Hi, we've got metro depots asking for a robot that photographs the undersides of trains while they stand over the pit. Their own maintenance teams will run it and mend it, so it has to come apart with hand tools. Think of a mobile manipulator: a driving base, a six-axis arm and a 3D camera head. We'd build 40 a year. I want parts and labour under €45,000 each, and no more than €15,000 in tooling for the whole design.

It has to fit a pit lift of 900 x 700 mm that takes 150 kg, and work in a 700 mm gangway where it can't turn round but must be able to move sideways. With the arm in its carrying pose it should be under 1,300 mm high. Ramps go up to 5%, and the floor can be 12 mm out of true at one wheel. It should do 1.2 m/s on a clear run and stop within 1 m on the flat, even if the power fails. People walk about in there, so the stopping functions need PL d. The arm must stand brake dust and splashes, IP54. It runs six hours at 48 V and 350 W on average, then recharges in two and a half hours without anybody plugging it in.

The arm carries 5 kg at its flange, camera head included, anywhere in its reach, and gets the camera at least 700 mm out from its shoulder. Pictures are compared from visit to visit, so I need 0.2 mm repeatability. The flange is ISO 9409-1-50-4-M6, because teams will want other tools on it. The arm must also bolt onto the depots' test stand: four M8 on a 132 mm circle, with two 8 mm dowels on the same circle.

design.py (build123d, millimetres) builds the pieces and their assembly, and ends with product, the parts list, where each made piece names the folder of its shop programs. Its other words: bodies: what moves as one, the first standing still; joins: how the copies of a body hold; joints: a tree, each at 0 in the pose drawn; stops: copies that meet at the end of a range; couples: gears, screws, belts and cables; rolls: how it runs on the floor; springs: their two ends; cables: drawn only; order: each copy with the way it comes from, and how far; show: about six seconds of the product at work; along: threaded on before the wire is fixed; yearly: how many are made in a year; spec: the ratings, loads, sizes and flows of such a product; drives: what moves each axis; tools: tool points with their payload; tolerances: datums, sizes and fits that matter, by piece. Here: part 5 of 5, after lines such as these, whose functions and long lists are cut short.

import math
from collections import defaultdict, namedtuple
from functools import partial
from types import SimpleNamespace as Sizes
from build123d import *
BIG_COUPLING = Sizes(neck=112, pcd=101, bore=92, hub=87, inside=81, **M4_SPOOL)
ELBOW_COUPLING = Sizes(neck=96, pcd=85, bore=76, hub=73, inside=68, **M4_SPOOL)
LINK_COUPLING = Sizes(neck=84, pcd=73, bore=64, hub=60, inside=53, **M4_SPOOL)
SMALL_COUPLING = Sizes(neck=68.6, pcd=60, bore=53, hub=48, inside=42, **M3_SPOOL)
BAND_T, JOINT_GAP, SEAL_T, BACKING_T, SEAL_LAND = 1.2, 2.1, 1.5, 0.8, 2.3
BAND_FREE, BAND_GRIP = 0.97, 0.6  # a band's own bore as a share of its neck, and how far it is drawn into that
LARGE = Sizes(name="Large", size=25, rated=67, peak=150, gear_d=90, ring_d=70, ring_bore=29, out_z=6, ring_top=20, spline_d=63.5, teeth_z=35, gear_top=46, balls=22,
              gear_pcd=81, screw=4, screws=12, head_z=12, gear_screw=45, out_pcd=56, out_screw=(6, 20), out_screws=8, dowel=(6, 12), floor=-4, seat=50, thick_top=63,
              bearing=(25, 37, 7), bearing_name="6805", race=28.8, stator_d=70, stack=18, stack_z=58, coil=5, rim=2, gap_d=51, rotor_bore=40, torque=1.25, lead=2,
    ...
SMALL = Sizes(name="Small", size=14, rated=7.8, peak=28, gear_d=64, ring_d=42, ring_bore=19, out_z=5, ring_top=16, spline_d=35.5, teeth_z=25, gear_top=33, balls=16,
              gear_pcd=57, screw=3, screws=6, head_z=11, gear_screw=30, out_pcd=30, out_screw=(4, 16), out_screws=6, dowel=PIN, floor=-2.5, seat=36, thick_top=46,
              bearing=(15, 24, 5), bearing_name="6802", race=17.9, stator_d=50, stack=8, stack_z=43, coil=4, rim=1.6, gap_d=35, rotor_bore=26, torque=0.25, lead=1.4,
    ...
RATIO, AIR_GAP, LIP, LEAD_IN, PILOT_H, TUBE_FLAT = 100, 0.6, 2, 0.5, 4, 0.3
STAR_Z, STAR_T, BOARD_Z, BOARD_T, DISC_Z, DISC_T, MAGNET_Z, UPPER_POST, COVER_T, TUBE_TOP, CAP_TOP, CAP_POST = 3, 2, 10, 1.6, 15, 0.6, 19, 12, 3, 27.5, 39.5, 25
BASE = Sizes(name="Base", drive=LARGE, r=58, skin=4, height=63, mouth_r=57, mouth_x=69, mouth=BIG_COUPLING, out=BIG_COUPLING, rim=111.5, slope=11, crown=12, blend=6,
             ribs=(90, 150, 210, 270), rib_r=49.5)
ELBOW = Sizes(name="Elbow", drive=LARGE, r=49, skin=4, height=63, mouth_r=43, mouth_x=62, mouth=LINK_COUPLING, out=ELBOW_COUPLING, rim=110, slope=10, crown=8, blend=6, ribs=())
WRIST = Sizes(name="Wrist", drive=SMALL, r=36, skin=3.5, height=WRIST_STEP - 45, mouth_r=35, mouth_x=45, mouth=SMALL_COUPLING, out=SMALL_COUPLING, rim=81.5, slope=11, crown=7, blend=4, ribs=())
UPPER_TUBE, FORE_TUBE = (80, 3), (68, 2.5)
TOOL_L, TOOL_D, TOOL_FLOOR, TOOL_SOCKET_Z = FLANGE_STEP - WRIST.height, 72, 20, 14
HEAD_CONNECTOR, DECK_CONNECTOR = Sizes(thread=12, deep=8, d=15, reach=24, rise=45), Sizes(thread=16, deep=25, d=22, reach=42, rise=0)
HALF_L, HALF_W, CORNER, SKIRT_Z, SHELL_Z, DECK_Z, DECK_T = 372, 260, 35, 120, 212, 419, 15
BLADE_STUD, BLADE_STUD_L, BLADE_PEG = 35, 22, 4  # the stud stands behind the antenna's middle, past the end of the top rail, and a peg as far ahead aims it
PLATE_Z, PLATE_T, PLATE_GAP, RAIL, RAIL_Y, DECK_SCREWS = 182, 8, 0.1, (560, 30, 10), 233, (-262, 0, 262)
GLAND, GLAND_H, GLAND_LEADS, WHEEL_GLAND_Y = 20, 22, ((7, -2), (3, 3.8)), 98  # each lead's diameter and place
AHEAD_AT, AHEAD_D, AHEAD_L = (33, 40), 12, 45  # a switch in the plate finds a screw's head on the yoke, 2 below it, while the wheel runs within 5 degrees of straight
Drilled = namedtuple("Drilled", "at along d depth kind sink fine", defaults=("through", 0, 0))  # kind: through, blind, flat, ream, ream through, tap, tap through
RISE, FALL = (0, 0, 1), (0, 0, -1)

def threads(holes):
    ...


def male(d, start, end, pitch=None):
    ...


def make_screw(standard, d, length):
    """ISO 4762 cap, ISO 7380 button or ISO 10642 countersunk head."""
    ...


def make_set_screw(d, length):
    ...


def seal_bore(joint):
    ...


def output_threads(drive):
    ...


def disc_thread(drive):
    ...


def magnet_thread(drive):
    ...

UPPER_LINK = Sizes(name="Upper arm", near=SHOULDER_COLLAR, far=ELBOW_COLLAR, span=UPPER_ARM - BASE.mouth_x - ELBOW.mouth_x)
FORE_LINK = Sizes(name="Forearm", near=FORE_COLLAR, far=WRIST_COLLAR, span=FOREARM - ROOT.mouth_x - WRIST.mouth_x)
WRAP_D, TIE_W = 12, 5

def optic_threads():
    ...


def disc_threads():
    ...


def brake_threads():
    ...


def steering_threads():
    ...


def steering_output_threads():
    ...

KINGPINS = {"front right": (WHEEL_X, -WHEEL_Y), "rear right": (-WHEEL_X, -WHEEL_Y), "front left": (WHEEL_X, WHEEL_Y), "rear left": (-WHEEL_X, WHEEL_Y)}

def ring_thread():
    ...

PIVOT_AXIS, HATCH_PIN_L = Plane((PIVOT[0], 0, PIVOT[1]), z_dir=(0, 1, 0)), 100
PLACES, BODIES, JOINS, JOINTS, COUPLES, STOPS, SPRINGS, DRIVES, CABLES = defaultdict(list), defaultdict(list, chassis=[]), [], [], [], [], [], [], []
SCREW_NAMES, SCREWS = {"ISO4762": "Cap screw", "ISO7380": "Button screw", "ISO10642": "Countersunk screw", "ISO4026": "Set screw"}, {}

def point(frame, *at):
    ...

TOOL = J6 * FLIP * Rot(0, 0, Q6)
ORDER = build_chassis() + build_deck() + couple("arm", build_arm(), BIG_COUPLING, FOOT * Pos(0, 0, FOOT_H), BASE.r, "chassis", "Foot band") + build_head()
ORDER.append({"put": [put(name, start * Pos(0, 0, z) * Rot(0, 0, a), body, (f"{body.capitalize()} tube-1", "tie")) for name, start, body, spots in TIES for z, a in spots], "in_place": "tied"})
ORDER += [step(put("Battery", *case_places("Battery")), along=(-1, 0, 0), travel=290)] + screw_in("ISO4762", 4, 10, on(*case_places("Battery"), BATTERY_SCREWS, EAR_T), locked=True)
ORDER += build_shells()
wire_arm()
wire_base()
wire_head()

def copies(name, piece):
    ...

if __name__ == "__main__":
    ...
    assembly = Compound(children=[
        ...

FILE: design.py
        *copies("Cap screw M4x35", make_screw("ISO4762", 4, 35)),  # Cap screw M4x35
        *copies("Cap screw M4x45, thread lock", make_screw("ISO4762", 4, 45)),  # Cap screw M4x45, thread lock
        *copies("Cap screw M5x10, thread lock", make_screw("ISO4762", 5, 10)),  # Cap screw M5x10, thread lock
        *copies("Cap screw M5x12, thread lock", make_screw("ISO4762", 5, 12)),  # Cap screw M5x12, thread lock
        *copies("Cap screw M6x12, thread lock", make_screw("ISO4762", 6, 12)),  # Cap screw M6x12, thread lock
        *copies("Cap screw M6x16, thread lock", make_screw("ISO4762", 6, 16)),  # Cap screw M6x16, thread lock
        *copies("Cap screw M6x20, thread lock", make_screw("ISO4762", 6, 20)),  # Cap screw M6x20, thread lock
        *copies("Cap screw M8x35, thread lock", make_screw("ISO4762", 8, 35)),  # Cap screw M8x35, thread lock
        *copies("Countersunk screw M3x8", make_screw("ISO10642", 3, 8)),  # Countersunk screw M3x8
        *copies("Countersunk screw M3x10", make_screw("ISO10642", 3, 10)),  # Countersunk screw M3x10
        *copies("Countersunk screw M4x16, thread lock", make_screw("ISO10642", 4, 16)),  # Countersunk screw M4x16, thread lock
        *copies("Countersunk screw M6x16, thread lock", make_screw("ISO10642", 6, 16)),  # Countersunk screw M6x16, thread lock
        *copies("Countersunk screw M6x25", make_screw("ISO10642", 6, 25)),  # Countersunk screw M6x25
        *copies("Set screw M2x3, thread lock", make_set_screw(2, 3)),  # Set screw M2x3, thread lock
        *copies("Set screw M3x3, thread lock", make_set_screw(3, 3)),  # Set screw M3x3, thread lock
        *copies("Set screw M6x12, thread lock", make_set_screw(6, 12)),  # Set screw M6x12, thread lock
    ])

ALU, BRIGHT, GREY, BLUE, YELLOW, SLATE, BLACK, SAGE = ("aluminium 6061-T6", "aluminium", "#6b6b6b paint", "#6fa8cf paint", "#e0a800 paint", "#39434f paint", "#161618 paint", "#a9aaa0 paint")
MADE = [("mild steel S235", SLATE, ["Chassis plate", "Frame post", "Top rail", "Skirt", "Pedestal column", "Pedestal plate", "Battery runner", "Rack cleat"]),
        ("aluminium 5052-H32", BRIGHT, ["Harness rack", "Computer shelf", "Large cover plate", "Small cover plate"]),
        ("ABS", "#e0a800 plastic", ["Front shell", "Rear shell"]), ("ABS", "black plastic", ["Shell tongue"]), ("brass C360", "brass", ["Shell bush"]),
        ("acrylic", "#0c0c0e plastic", ["Side panel"]), ("resin", "#d6ffe2 plastic", ["Light lens"]),
        ("PA12", YELLOW, ["Button cup", "Hatch"]), ("PA12", "#303030 plastic", ["Hatch frame"]), ("PA12", BLUE, ["Base cap", "Elbow cap", "Wrist cap", "Forearm cap"]),
        (ALU, BLACK, ["Deck", "Steering yoke", "Axle block", "Wheel rim", "Wheel cover"]), (ALU, SAGE, ["Head body", "Head lid"]),
        ("aluminium A356", GREY, ["Base housing", "Elbow housing", "Wrist housing", "Forearm housing"]),
        (ALU, BRIGHT, ["Arm foot", "Base output flange", "Elbow output flange", "Wrist output flange", "Shoulder collar", "Elbow collar", "Forearm collar", "Wrist collar", "Upper arm tube",
                       "Forearm tube", "Tool flange", "Optical bench", "Large bearing shield", "Small bearing shield"]),
        ("alloy steel 42CrMo4", "steel", ["Large rotor shaft", "Small rotor shaft", "Wheel axle", "Axle spacer"]), ("spring steel", "steel", ["Suspension spring", "Large brake star", "Small brake star"]),
        ("stainless steel 420", "stainless steel", ["Guide rod"]), ("phosphor bronze", "bronze", ["Large friction ring", "Small friction ring"]),
        ("stainless steel 304", "stainless steel", ["Large wire tube", "Small wire tube"]),
        ("foam", "black rubber", ["Base gasket", "Elbow gasket", "Wrist gasket", "Forearm gasket"]), ("PTFE", "#dcdcdc plastic", ["Base seal", "Elbow seal", "Wrist seal"]),
        ("FR4", "green", ["Large joint board", "Small joint board", "Tool board"])]


def bought(name, material, finish, grams=None, tapped=None):
    return {"bought": name, "material": material, "finish": finish, **({"grams": grams} if grams else {}), **({"threads": tapped} if tapped else {})}


def joint_units(drive, motor_grams, gear_grams):
    size, (bore, outside, _) = drive.name, drive.bearing
    motor = f"frameless torque motor {drive.stator_d} x {drive.stack}, bore {drive.rotor_bore}, {drive.torque} N m"
    gear = f"strain wave reducer {drive.size}, {RATIO} to 1, {drive.rated} N m, with crossed roller output bearing"
    units = {f"{size} {part}": bought(motor, *look, grams) for part, look, grams in
             zip(("stator", "windings", "rotor"), (("laminated silicon steel", "steel"), ("copper, potted", "copper"), ("steel ring with neodymium magnets", "nickel")), motor_grams)}
    units.update({f"{size} {part}": bought(gear, "steel", "steel", grams, threads(output_threads(drive)) if part.endswith("inner ring") else None) for part, grams in
                  zip(("wave generator", "flexspline", "circular spline", "output bearing outer ring", "output bearing inner ring"), gear_grams)})
    units.update({f"{size} bearing {part} ring": {"bought": f"BEARING {drive.bearing_name}"} for part in ("inner", "outer")})
    steady = "sealed thin ball bearing {}, {} x {} x {}".format(drive.steady_name, *drive.steady)
    units.update({f"{size} tube bearing {part} ring": bought(steady, "steel", "steel") for part in ("inner", "outer")})
    units.update({f"{size} {kind} connector": bought(f"keyed {kind} plug and socket, {poles} poles, pitch {pitch}, {drive.amps[kind]} A", "PA6", finish, 2)
                  for (kind, (poles, pitch, _)), finish in zip(drive.plugs.items(), ("white plastic", "black plastic"))})
    wave = (f"nested wave spring washer for bearing {drive.bearing_name}, {drive.wave.turns} turns of strip {drive.wave.strip}, {drive.wave.waves} waves, "
            f"free height {drive.wave.free}, {drive.wave.newtons} N at {drive.wave.fitted}")
    return {**units, f"{size} shaft seal": bought(f"rotary shaft seal {drive.nose} x {drive.ring_bore} x {drive.seal_t}, NBR", "rubber NBR", "black rubber"),
            f"{size} wave washer": {**bought(wave, "spring steel", "steel"), "flexible": True},
            f"{size} motor encoder disc": bought(f"optical encoder disc {2 * drive.disc_r} on hub, 1000 lines", "aluminium", "aluminium", None, threads(disc_thread(drive))),
            f"{size} slip spring": bought(f"nested wave spring washer {drive.slip_d} x {drive.end_d + 0.4}, {drive.slip_newtons} N as fitted", "spring steel", "steel"),
            f"{size} retaining ring": bought(f"spiral retaining ring for a {drive.end_d} mm shaft, groove {drive.clip[1]}", "spring steel", "steel"),
            f"{size} tube liner": bought(f"nylon tubing {drive.tube_bore} x {drive.liner}, cut to length", "PA6", "white plastic"),
            f"{size} output encoder ring": bought(f"absolute magnetic encoder ring {2 * drive.disc_r} on hub, 19 bit", "aluminium", "#303030 plastic", drive.disc_r, threads(magnet_thread(drive)))}


def standoff(height):
    return bought(f"brass hexagon spacer M3 x {height} with a 6 mm stud", "brass", "brass", None, male(3, 0, -6) + threads([Drilled((0, 0, height), FALL, 3, 6.5, "tap")]))


def band(joint, finish):
    return bought(f"flat sealing ring {BAND_FREE * joint.neck:.0f} x {joint.face + joint.top - 0.2:g} x {BAND_T}, NBR, punched", "rubber NBR", finish)


STOP_BUTTON, SCANNER = "latching emergency stop button for a 22 mm hole, 40 mm mushroom head, two NC contacts", "360 degree navigation laser scanner, 24 V 6 W, Ethernet"
HUB_MOTOR_NAME = "frameless outer-rotor hub motor 90 x 26, 48 V 300 W, 5 N m, Hall sensors and encoder"
STEERING = "steering servo actuator 70, 48 V 100 W, strain wave gear 100 to 1, 24 N m, absolute encoder and driver"
WHEEL_BRAKE, SOLENOID = "flat spring-applied brake 84 with floating two-face rotor, 24 V 18 W, 5 N m", "pin brake solenoid 12 V 2 W, spring applied"
BOUGHT = {
    **joint_units(LARGE, (161, 110, 113), (170, 50, 520, 245, 370)), **joint_units(SMALL, (40, 43, 33), (32, 18, 245, 145, 105)),
    "Brake solenoid": bought(SOLENOID, "steel", "zinc steel", 7), "Brake pin": bought(SOLENOID, "steel", "steel", 1),
    "Motor encoder reader": bought("optical encoder reader, 3 channels, 3.3 V", "PBT", "black plastic", 1),
    "Output encoder reader": bought("absolute magnetic encoder read head, SPI, 3.3 V", "PBT", "black plastic", 1),
    "Bus connector": bought("keyed bus plug and socket, 2 poles, pitch 2", "PA6", "green plastic", 1),
    "Board standoff": standoff(BOARD_Z), "Plate standoff": standoff(UPPER_POST), "Cap standoff": standoff(CAP_POST),
    **{f"{barrel.name} seal backing": bought(f"flat ring {barrel.out.neck} x {seal_bore(barrel.out):g} x {BACKING_T}, soft NBR", "rubber NBR", "black rubber") for barrel in (BASE, ELBOW, WRIST)},
    "Foot band": band(BIG_COUPLING, "#b4b4b4 rubber"), "Base band": band(BIG_COUPLING, "#666666 rubber"), "Elbow band": band(ELBOW_COUPLING, "#666666 rubber"),
    "Elbow link band": band(LINK_COUPLING, "#666666 rubber"), "Forearm link band": band(LINK_COUPLING, "black rubber"), "Wrist band": band(SMALL_COUPLING, "#3c3c3c rubber"),
    **{f"{name} cable tie": {**bought(f"cable tie {TIE_W} wide with eye, on {tube[0]}", "PA6", "#c8c8c8 plastic"), "flexible": True} for name, tube in (("Upper arm", UPPER_TUBE), ("Forearm", FORE_TUBE))},
    **{f"Coupling screw M{joint.screw}x{joint.length}, thread lock": bought(f"hexagon screw with captive washer ISO 10644 M{joint.screw} x {joint.length}, 10.9, precoated thread", "steel", "zinc steel",
                                                                             None, male(joint.screw, 0, joint.washer[1] - joint.length)) for joint in (BIG_COUPLING, SMALL_COUPLING)},
    "Wrist fuse holder": bought("screw-down fuse holder with 7.5 A 58 V blade fuse and a through terminal, for 0.75 to 2.5 mm2", "PA6", "black plastic", 14),
    "Tool socket": bought("M8 panel socket, 8 pins, 30 V 1.5 A, with screw cap", "brass", "nickel", 5, male(8, 0, -8, 1)),
    "Flange dowel": {"bought": "ISO2338 6x12"}, "Clocking pin": {"bought": "ISO2338 3x8"}, "Foot dowel": {"bought": "ISO2338 8x14"}, "Hatch pin": {"bought": f"ISO2338 2x{HATCH_PIN_L}"},
    "Head window": bought("tinted glass window 56 x 42 x 2", "glass", "#101418 glass"),
    "Camera": bought("4K industrial camera with 12 mm lens, GigE, 24 V 5 W", "aluminium", "black paint", 210, threads(optic_threads())),
    "Pattern projector": bought("structured light projector with lens, 24 V 15 W", "aluminium", "black paint", 230, threads(optic_threads())),
    "Head connector": bought("45 degree hybrid bulkhead connector M12 with cable clamp, power and Ethernet", "zinc", "black paint", 35, male(12, 0, -HEAD_CONNECTOR.deep, 1)),
    "Trigger connector": bought("M5 panel socket with its moulded plug, 4 pins", "brass", "black plastic", 3, male(5, 0, -5, 0.5)),
    "Deck connector": bought("right-angle hybrid bulkhead connector M16, power and Ethernet", "PA6", "black plastic", 45, male(16, 0, -DECK_CONNECTOR.deep)),
    "Head connector nut": bought("lock nut M12 x 1 for panel connectors, 14 across flats", "brass", "nickel", None, threads([Drilled((0, 0, 0), RISE, HEAD_CONNECTOR.thread, 3, "tap through", fine=1)])),
    "Deck connector nut": {"bought": "ISO4035 M16x1.5"}, "Antenna nut": {"bought": "ISO4035 M10"},
    "Steering actuator": bought(STEERING, "aluminium", "black paint", 950, threads(steering_threads())),
    "Steering actuator output": bought(STEERING, "steel", "steel", 250, threads(steering_output_threads())),
    "Tyre": bought("solid block-tread tyre 155 x 56", "rubber", "#3a3833 rubber"),
    "Cable gland": bought("cable gland M20 x 1.5, nylon, with insert for a 7 and a 3 mm lead", "PA6", "black plastic", 12, male(GLAND, 0, PLATE_T)),
    "Column gland": bought("split cable gland M20 x 1.5, nylon, with insert for three leads", "PA6", "black plastic", 14, male(GLAND, 0, PLATE_T)),
    "Cable ring": bought("screw-mount cable ring 32 x 40 with M5 insert", "PA6", "black plastic", 7, threads(ring_thread())),
    "Cable clip": bought("self-adhesive cable clip 16 x 11", "PA6", "black plastic", 1),
    "Straight-ahead switch": bought("inductive safety sensor M12 x 1, flush, 4 mm, PL d, two OSSD outputs, 24 V 0.5 W", "brass", "nickel", 30, male(AHEAD_D, 0, AHEAD_L - 8, 1)),
    "Switch nut": {"bought": "ISO4035 M12x1"},
    "Tow eye": bought("eye bolt DIN580 M10, 230 kg, steel C15E, zinc-plated", "steel", "zinc steel", None, male(10, 0, -17)),
    "Air filter": bought("louvred vent with G3 filter mat for an 80 mm fan", "ABS", "black plastic", 40),
    "Safety laser scanner": bought("safety laser scanner, PL d, 275 degrees, 3 m field, two OSSD outputs, 24 V 4 W", "aluminium", "black paint", 700),
    "Push rivet": bought("nylon push rivet for a 3 mm hole, grip 3 to 5.5", "PA6", "#b88a00 plastic"),
    "Hub plug": bought("hole plug 27", "ABS", "#7a1c1c plastic"),
    "Hub motor stator": bought(HUB_MOTOR_NAME, "laminated silicon steel", "steel", 780), "Hub motor windings": bought(HUB_MOTOR_NAME, "copper, potted", "copper", 150),
    "Hub motor rotor": bought(HUB_MOTOR_NAME, "steel ring with neodymium magnets", "nickel", 260),
    "Wheel brake": bought(WHEEL_BRAKE, "steel", "zinc steel", 580, threads(brake_threads())), "Wheel brake disc": bought(WHEEL_BRAKE, "steel", "steel", 115, threads(disc_threads())),
    "Wheel bearing inner ring": {"bought": "BEARING 6002"}, "Wheel bearing outer ring": {"bought": "BEARING 6002"},
    "Guide bush": bought("composite plain bush 12 x 14 x 40, PTFE lined", "bronze", "bronze"), "Axle nut": {"bought": "ISO7040 M14"},
    "Rebound washer": bought("large or penny washer ISO7093 M6, 18 x 1.6, zinc steel", "steel", "zinc steel"), "Clinch nut": {"bought": "CLINCH M4"},
    "Battery": bought("lithium iron phosphate battery 48 V 50 Ah, with protection board, thermistor, 60 A fuse, plug and handle", "steel", "#28384c paint", 23000),
    "Arm controller": bought("arm controller, 48 V 25 A, with braking resistor, two-channel safe torque off and safe joint limits", "aluminium", "#b4b4b4 paint", 1700),
    "Computer": bought("fanless industrial computer 24 V 35 W, CAN, Wi-Fi and 5G", "aluminium", "black paint", 1200),
    "Network switch": bought("5-port Ethernet switch 24 V 3 W", "steel", "#28384c paint", 250),
    "Contactor": bought("DC contactor 48 V 100 A with mirror contact, coil 24 V with suppressor", "PBT", "black plastic", 350),
    "Precharge relay": bought("precharge relay with 22 ohm 50 W resistor, coil 24 V with suppressor", "PBT", "black plastic", 90),
    "Safety controller": bought("two-channel safety controller 24 V 5 W, PL d, with contactor feedback, delayed outputs and speed monitor", "PA6", "yellow plastic", 520),
    "Radio stop receiver": bought("safety radio receiver for a hand-held stop and reset transmitter, PL d, 24 V 2 W", "PA6", "yellow plastic", 150),
    "Converter": bought("DC-DC converter 48 V to 24 V 10 A, with fused outputs", "aluminium", "aluminium", 320),
    "Fuse block": bought("fuse block 58 V, two groups, 10 ways with fuses and return bar", "PBT", "black plastic", 240),
    "Brake relay": bought("force-guided relay module 24 V, four brake outputs with suppressors, release input", "PA6", "grey plastic", 140),
    "Shell plug": bought("latching plug and socket, 12 poles, 24 V, in a screw-down housing", "PA6", "black plastic", 40),
    "Charging receiver": bought("wireless charging receiver 58 V 25 A", "PBT", "black plastic", 2200),
    "Wheel driver": bought("two-axis servo driver 48 V, 2 x 25 A peak, CAN, two-channel safe torque off, safe speed output", "aluminium", "#8c1c1c paint", 420),
    "Service panel": bought("service panel with 63 A DC breaker switch, reset button, brake release key with 24 V socket, charging socket and Ethernet port", "PA6", "#b4b4b4 plastic", 340),
    "Fan": bought("brushless case fan 80 mm, 24 V 2 W", "PBT", "black plastic", 85), "Fan guard": bought("wire finger guard for an 80 mm fan", "steel", "chrome"),
    "LED strip": bought("LED strip module, green and white, 24 V 1 W", "PC", "white plastic", 3),
    "Safety edge": bought("pressure-sensitive safety edge 18 x 12, made to length", "rubber EPDM", "black rubber"),
    "Emergency stop button": bought(STOP_BUTTON, "pa6", "black plastic", 14, male(22, -0.5, -13, 1.5)), "Emergency stop button head": bought(STOP_BUTTON, "pa6", "red plastic", 14),
    "Emergency stop button nut": bought(STOP_BUTTON, "pa6", "grey plastic", 4, [{**male(22, 0, 6, 1.5)[0], "male": False}]), "Emergency stop button contacts": bought(STOP_BUTTON, "pa6", "grey plastic", 28),
    "Hatch magnet": {"bought": "MAGNET 6x3"}, "Hatch striker": bought("steel counter disc 8 x 0.8 for magnets", "steel", "zinc steel"),
    "Hatch knob": bought("knob 9 with self-tapping stud 2.9 x 8", "steel", "black plastic", 2, male(2.9, 0, -8, -1.1)),
    "Laser scanner": bought(SCANNER, "aluminium", "black paint", 480), "Laser scanner window": bought(SCANNER, "PC", "#e01838 plastic", 90), "Laser scanner top": bought(SCANNER, "PC", "black plastic", 30),
    "Wi-Fi antenna": bought("Wi-Fi puck antenna, M12 stud", "ASA", "black plastic", 35, male(12, 0, -DECK_T)), "5G antenna": bought("5G low-profile antenna, M10 stud and locating peg", "ASA", "black plastic", 30, male(10, 0, -BLADE_STUD_L)),
    **{name: {"bought": size, **({"finish": "stainless steel"} if size.startswith("ISO7380") else {})} for name, size in SCREWS.items()}}

STEER_ALL = lambda angle: {f"{name} steering": angle for name in KINGPINS}
product = {
    "name": "Rail depot inspection mobile manipulator", "yearly": 40,
    "pieces": {**{name: {"folder": name.lower().replace(" ", "_"), "material": material, "finish": finish} for material, finish, names in MADE for name in names}, **BOUGHT},
    "bodies": dict(BODIES), "joins": JOINS, "joints": JOINTS, "stops": STOPS, "couples": COUPLES, "springs": SPRINGS, "drives": DRIVES, "cables": CABLES, "order": ORDER,
    "rolls": {"along": [1, 0, 0], "wheels": [[f"{name} wheel", f"Tyre-{k + 1}"] for k, name in enumerate(KINGPINS)]},
    # The 5 kg are the arm's rating at its flange; the camera head takes 1.7 kg of them
    "tools": [{"on": "Tool flange-1", "at": point(TOOL, 0, 0, TOOL_L), "payload_kg": 5}],
    "show": [{"move": {"roll": 500}, "seconds": 1.2},
             {"move": {"base": -55, "shoulder": -50, "elbow": 45, "wrist 1": 30, "wrist 2": 40, "wrist 3": 45}, "seconds": 1.4},
             {"move": {"base": -145, "shoulder": -65, "elbow": 20, "wrist 1": -20, "wrist 2": 75, "wrist 3": -70}, "seconds": 1.4},
             {"move": {"base": 0, "shoulder": 0, "elbow": 0, "wrist 1": 0, "wrist 2": 0, "wrist 3": 0}, "seconds": 1.4},
             {"move": STEER_ALL(90), "seconds": 0.6}, {"move": STEER_ALL(0), "seconds": 0.6}],
    "tolerances": {"together": [[f"{collar.name} collar", f"{link.name} tube"] for link in (UPPER_LINK, FORE_LINK) for collar in (link.near, link.far)]},
    "spec": {"grams": 120000, "volts": 48, "watts": 350, "run_hours": 6, "mates": [["Tool flange-1", "PCD 50"], ["Arm foot-1", "PCD 132"]]},
}
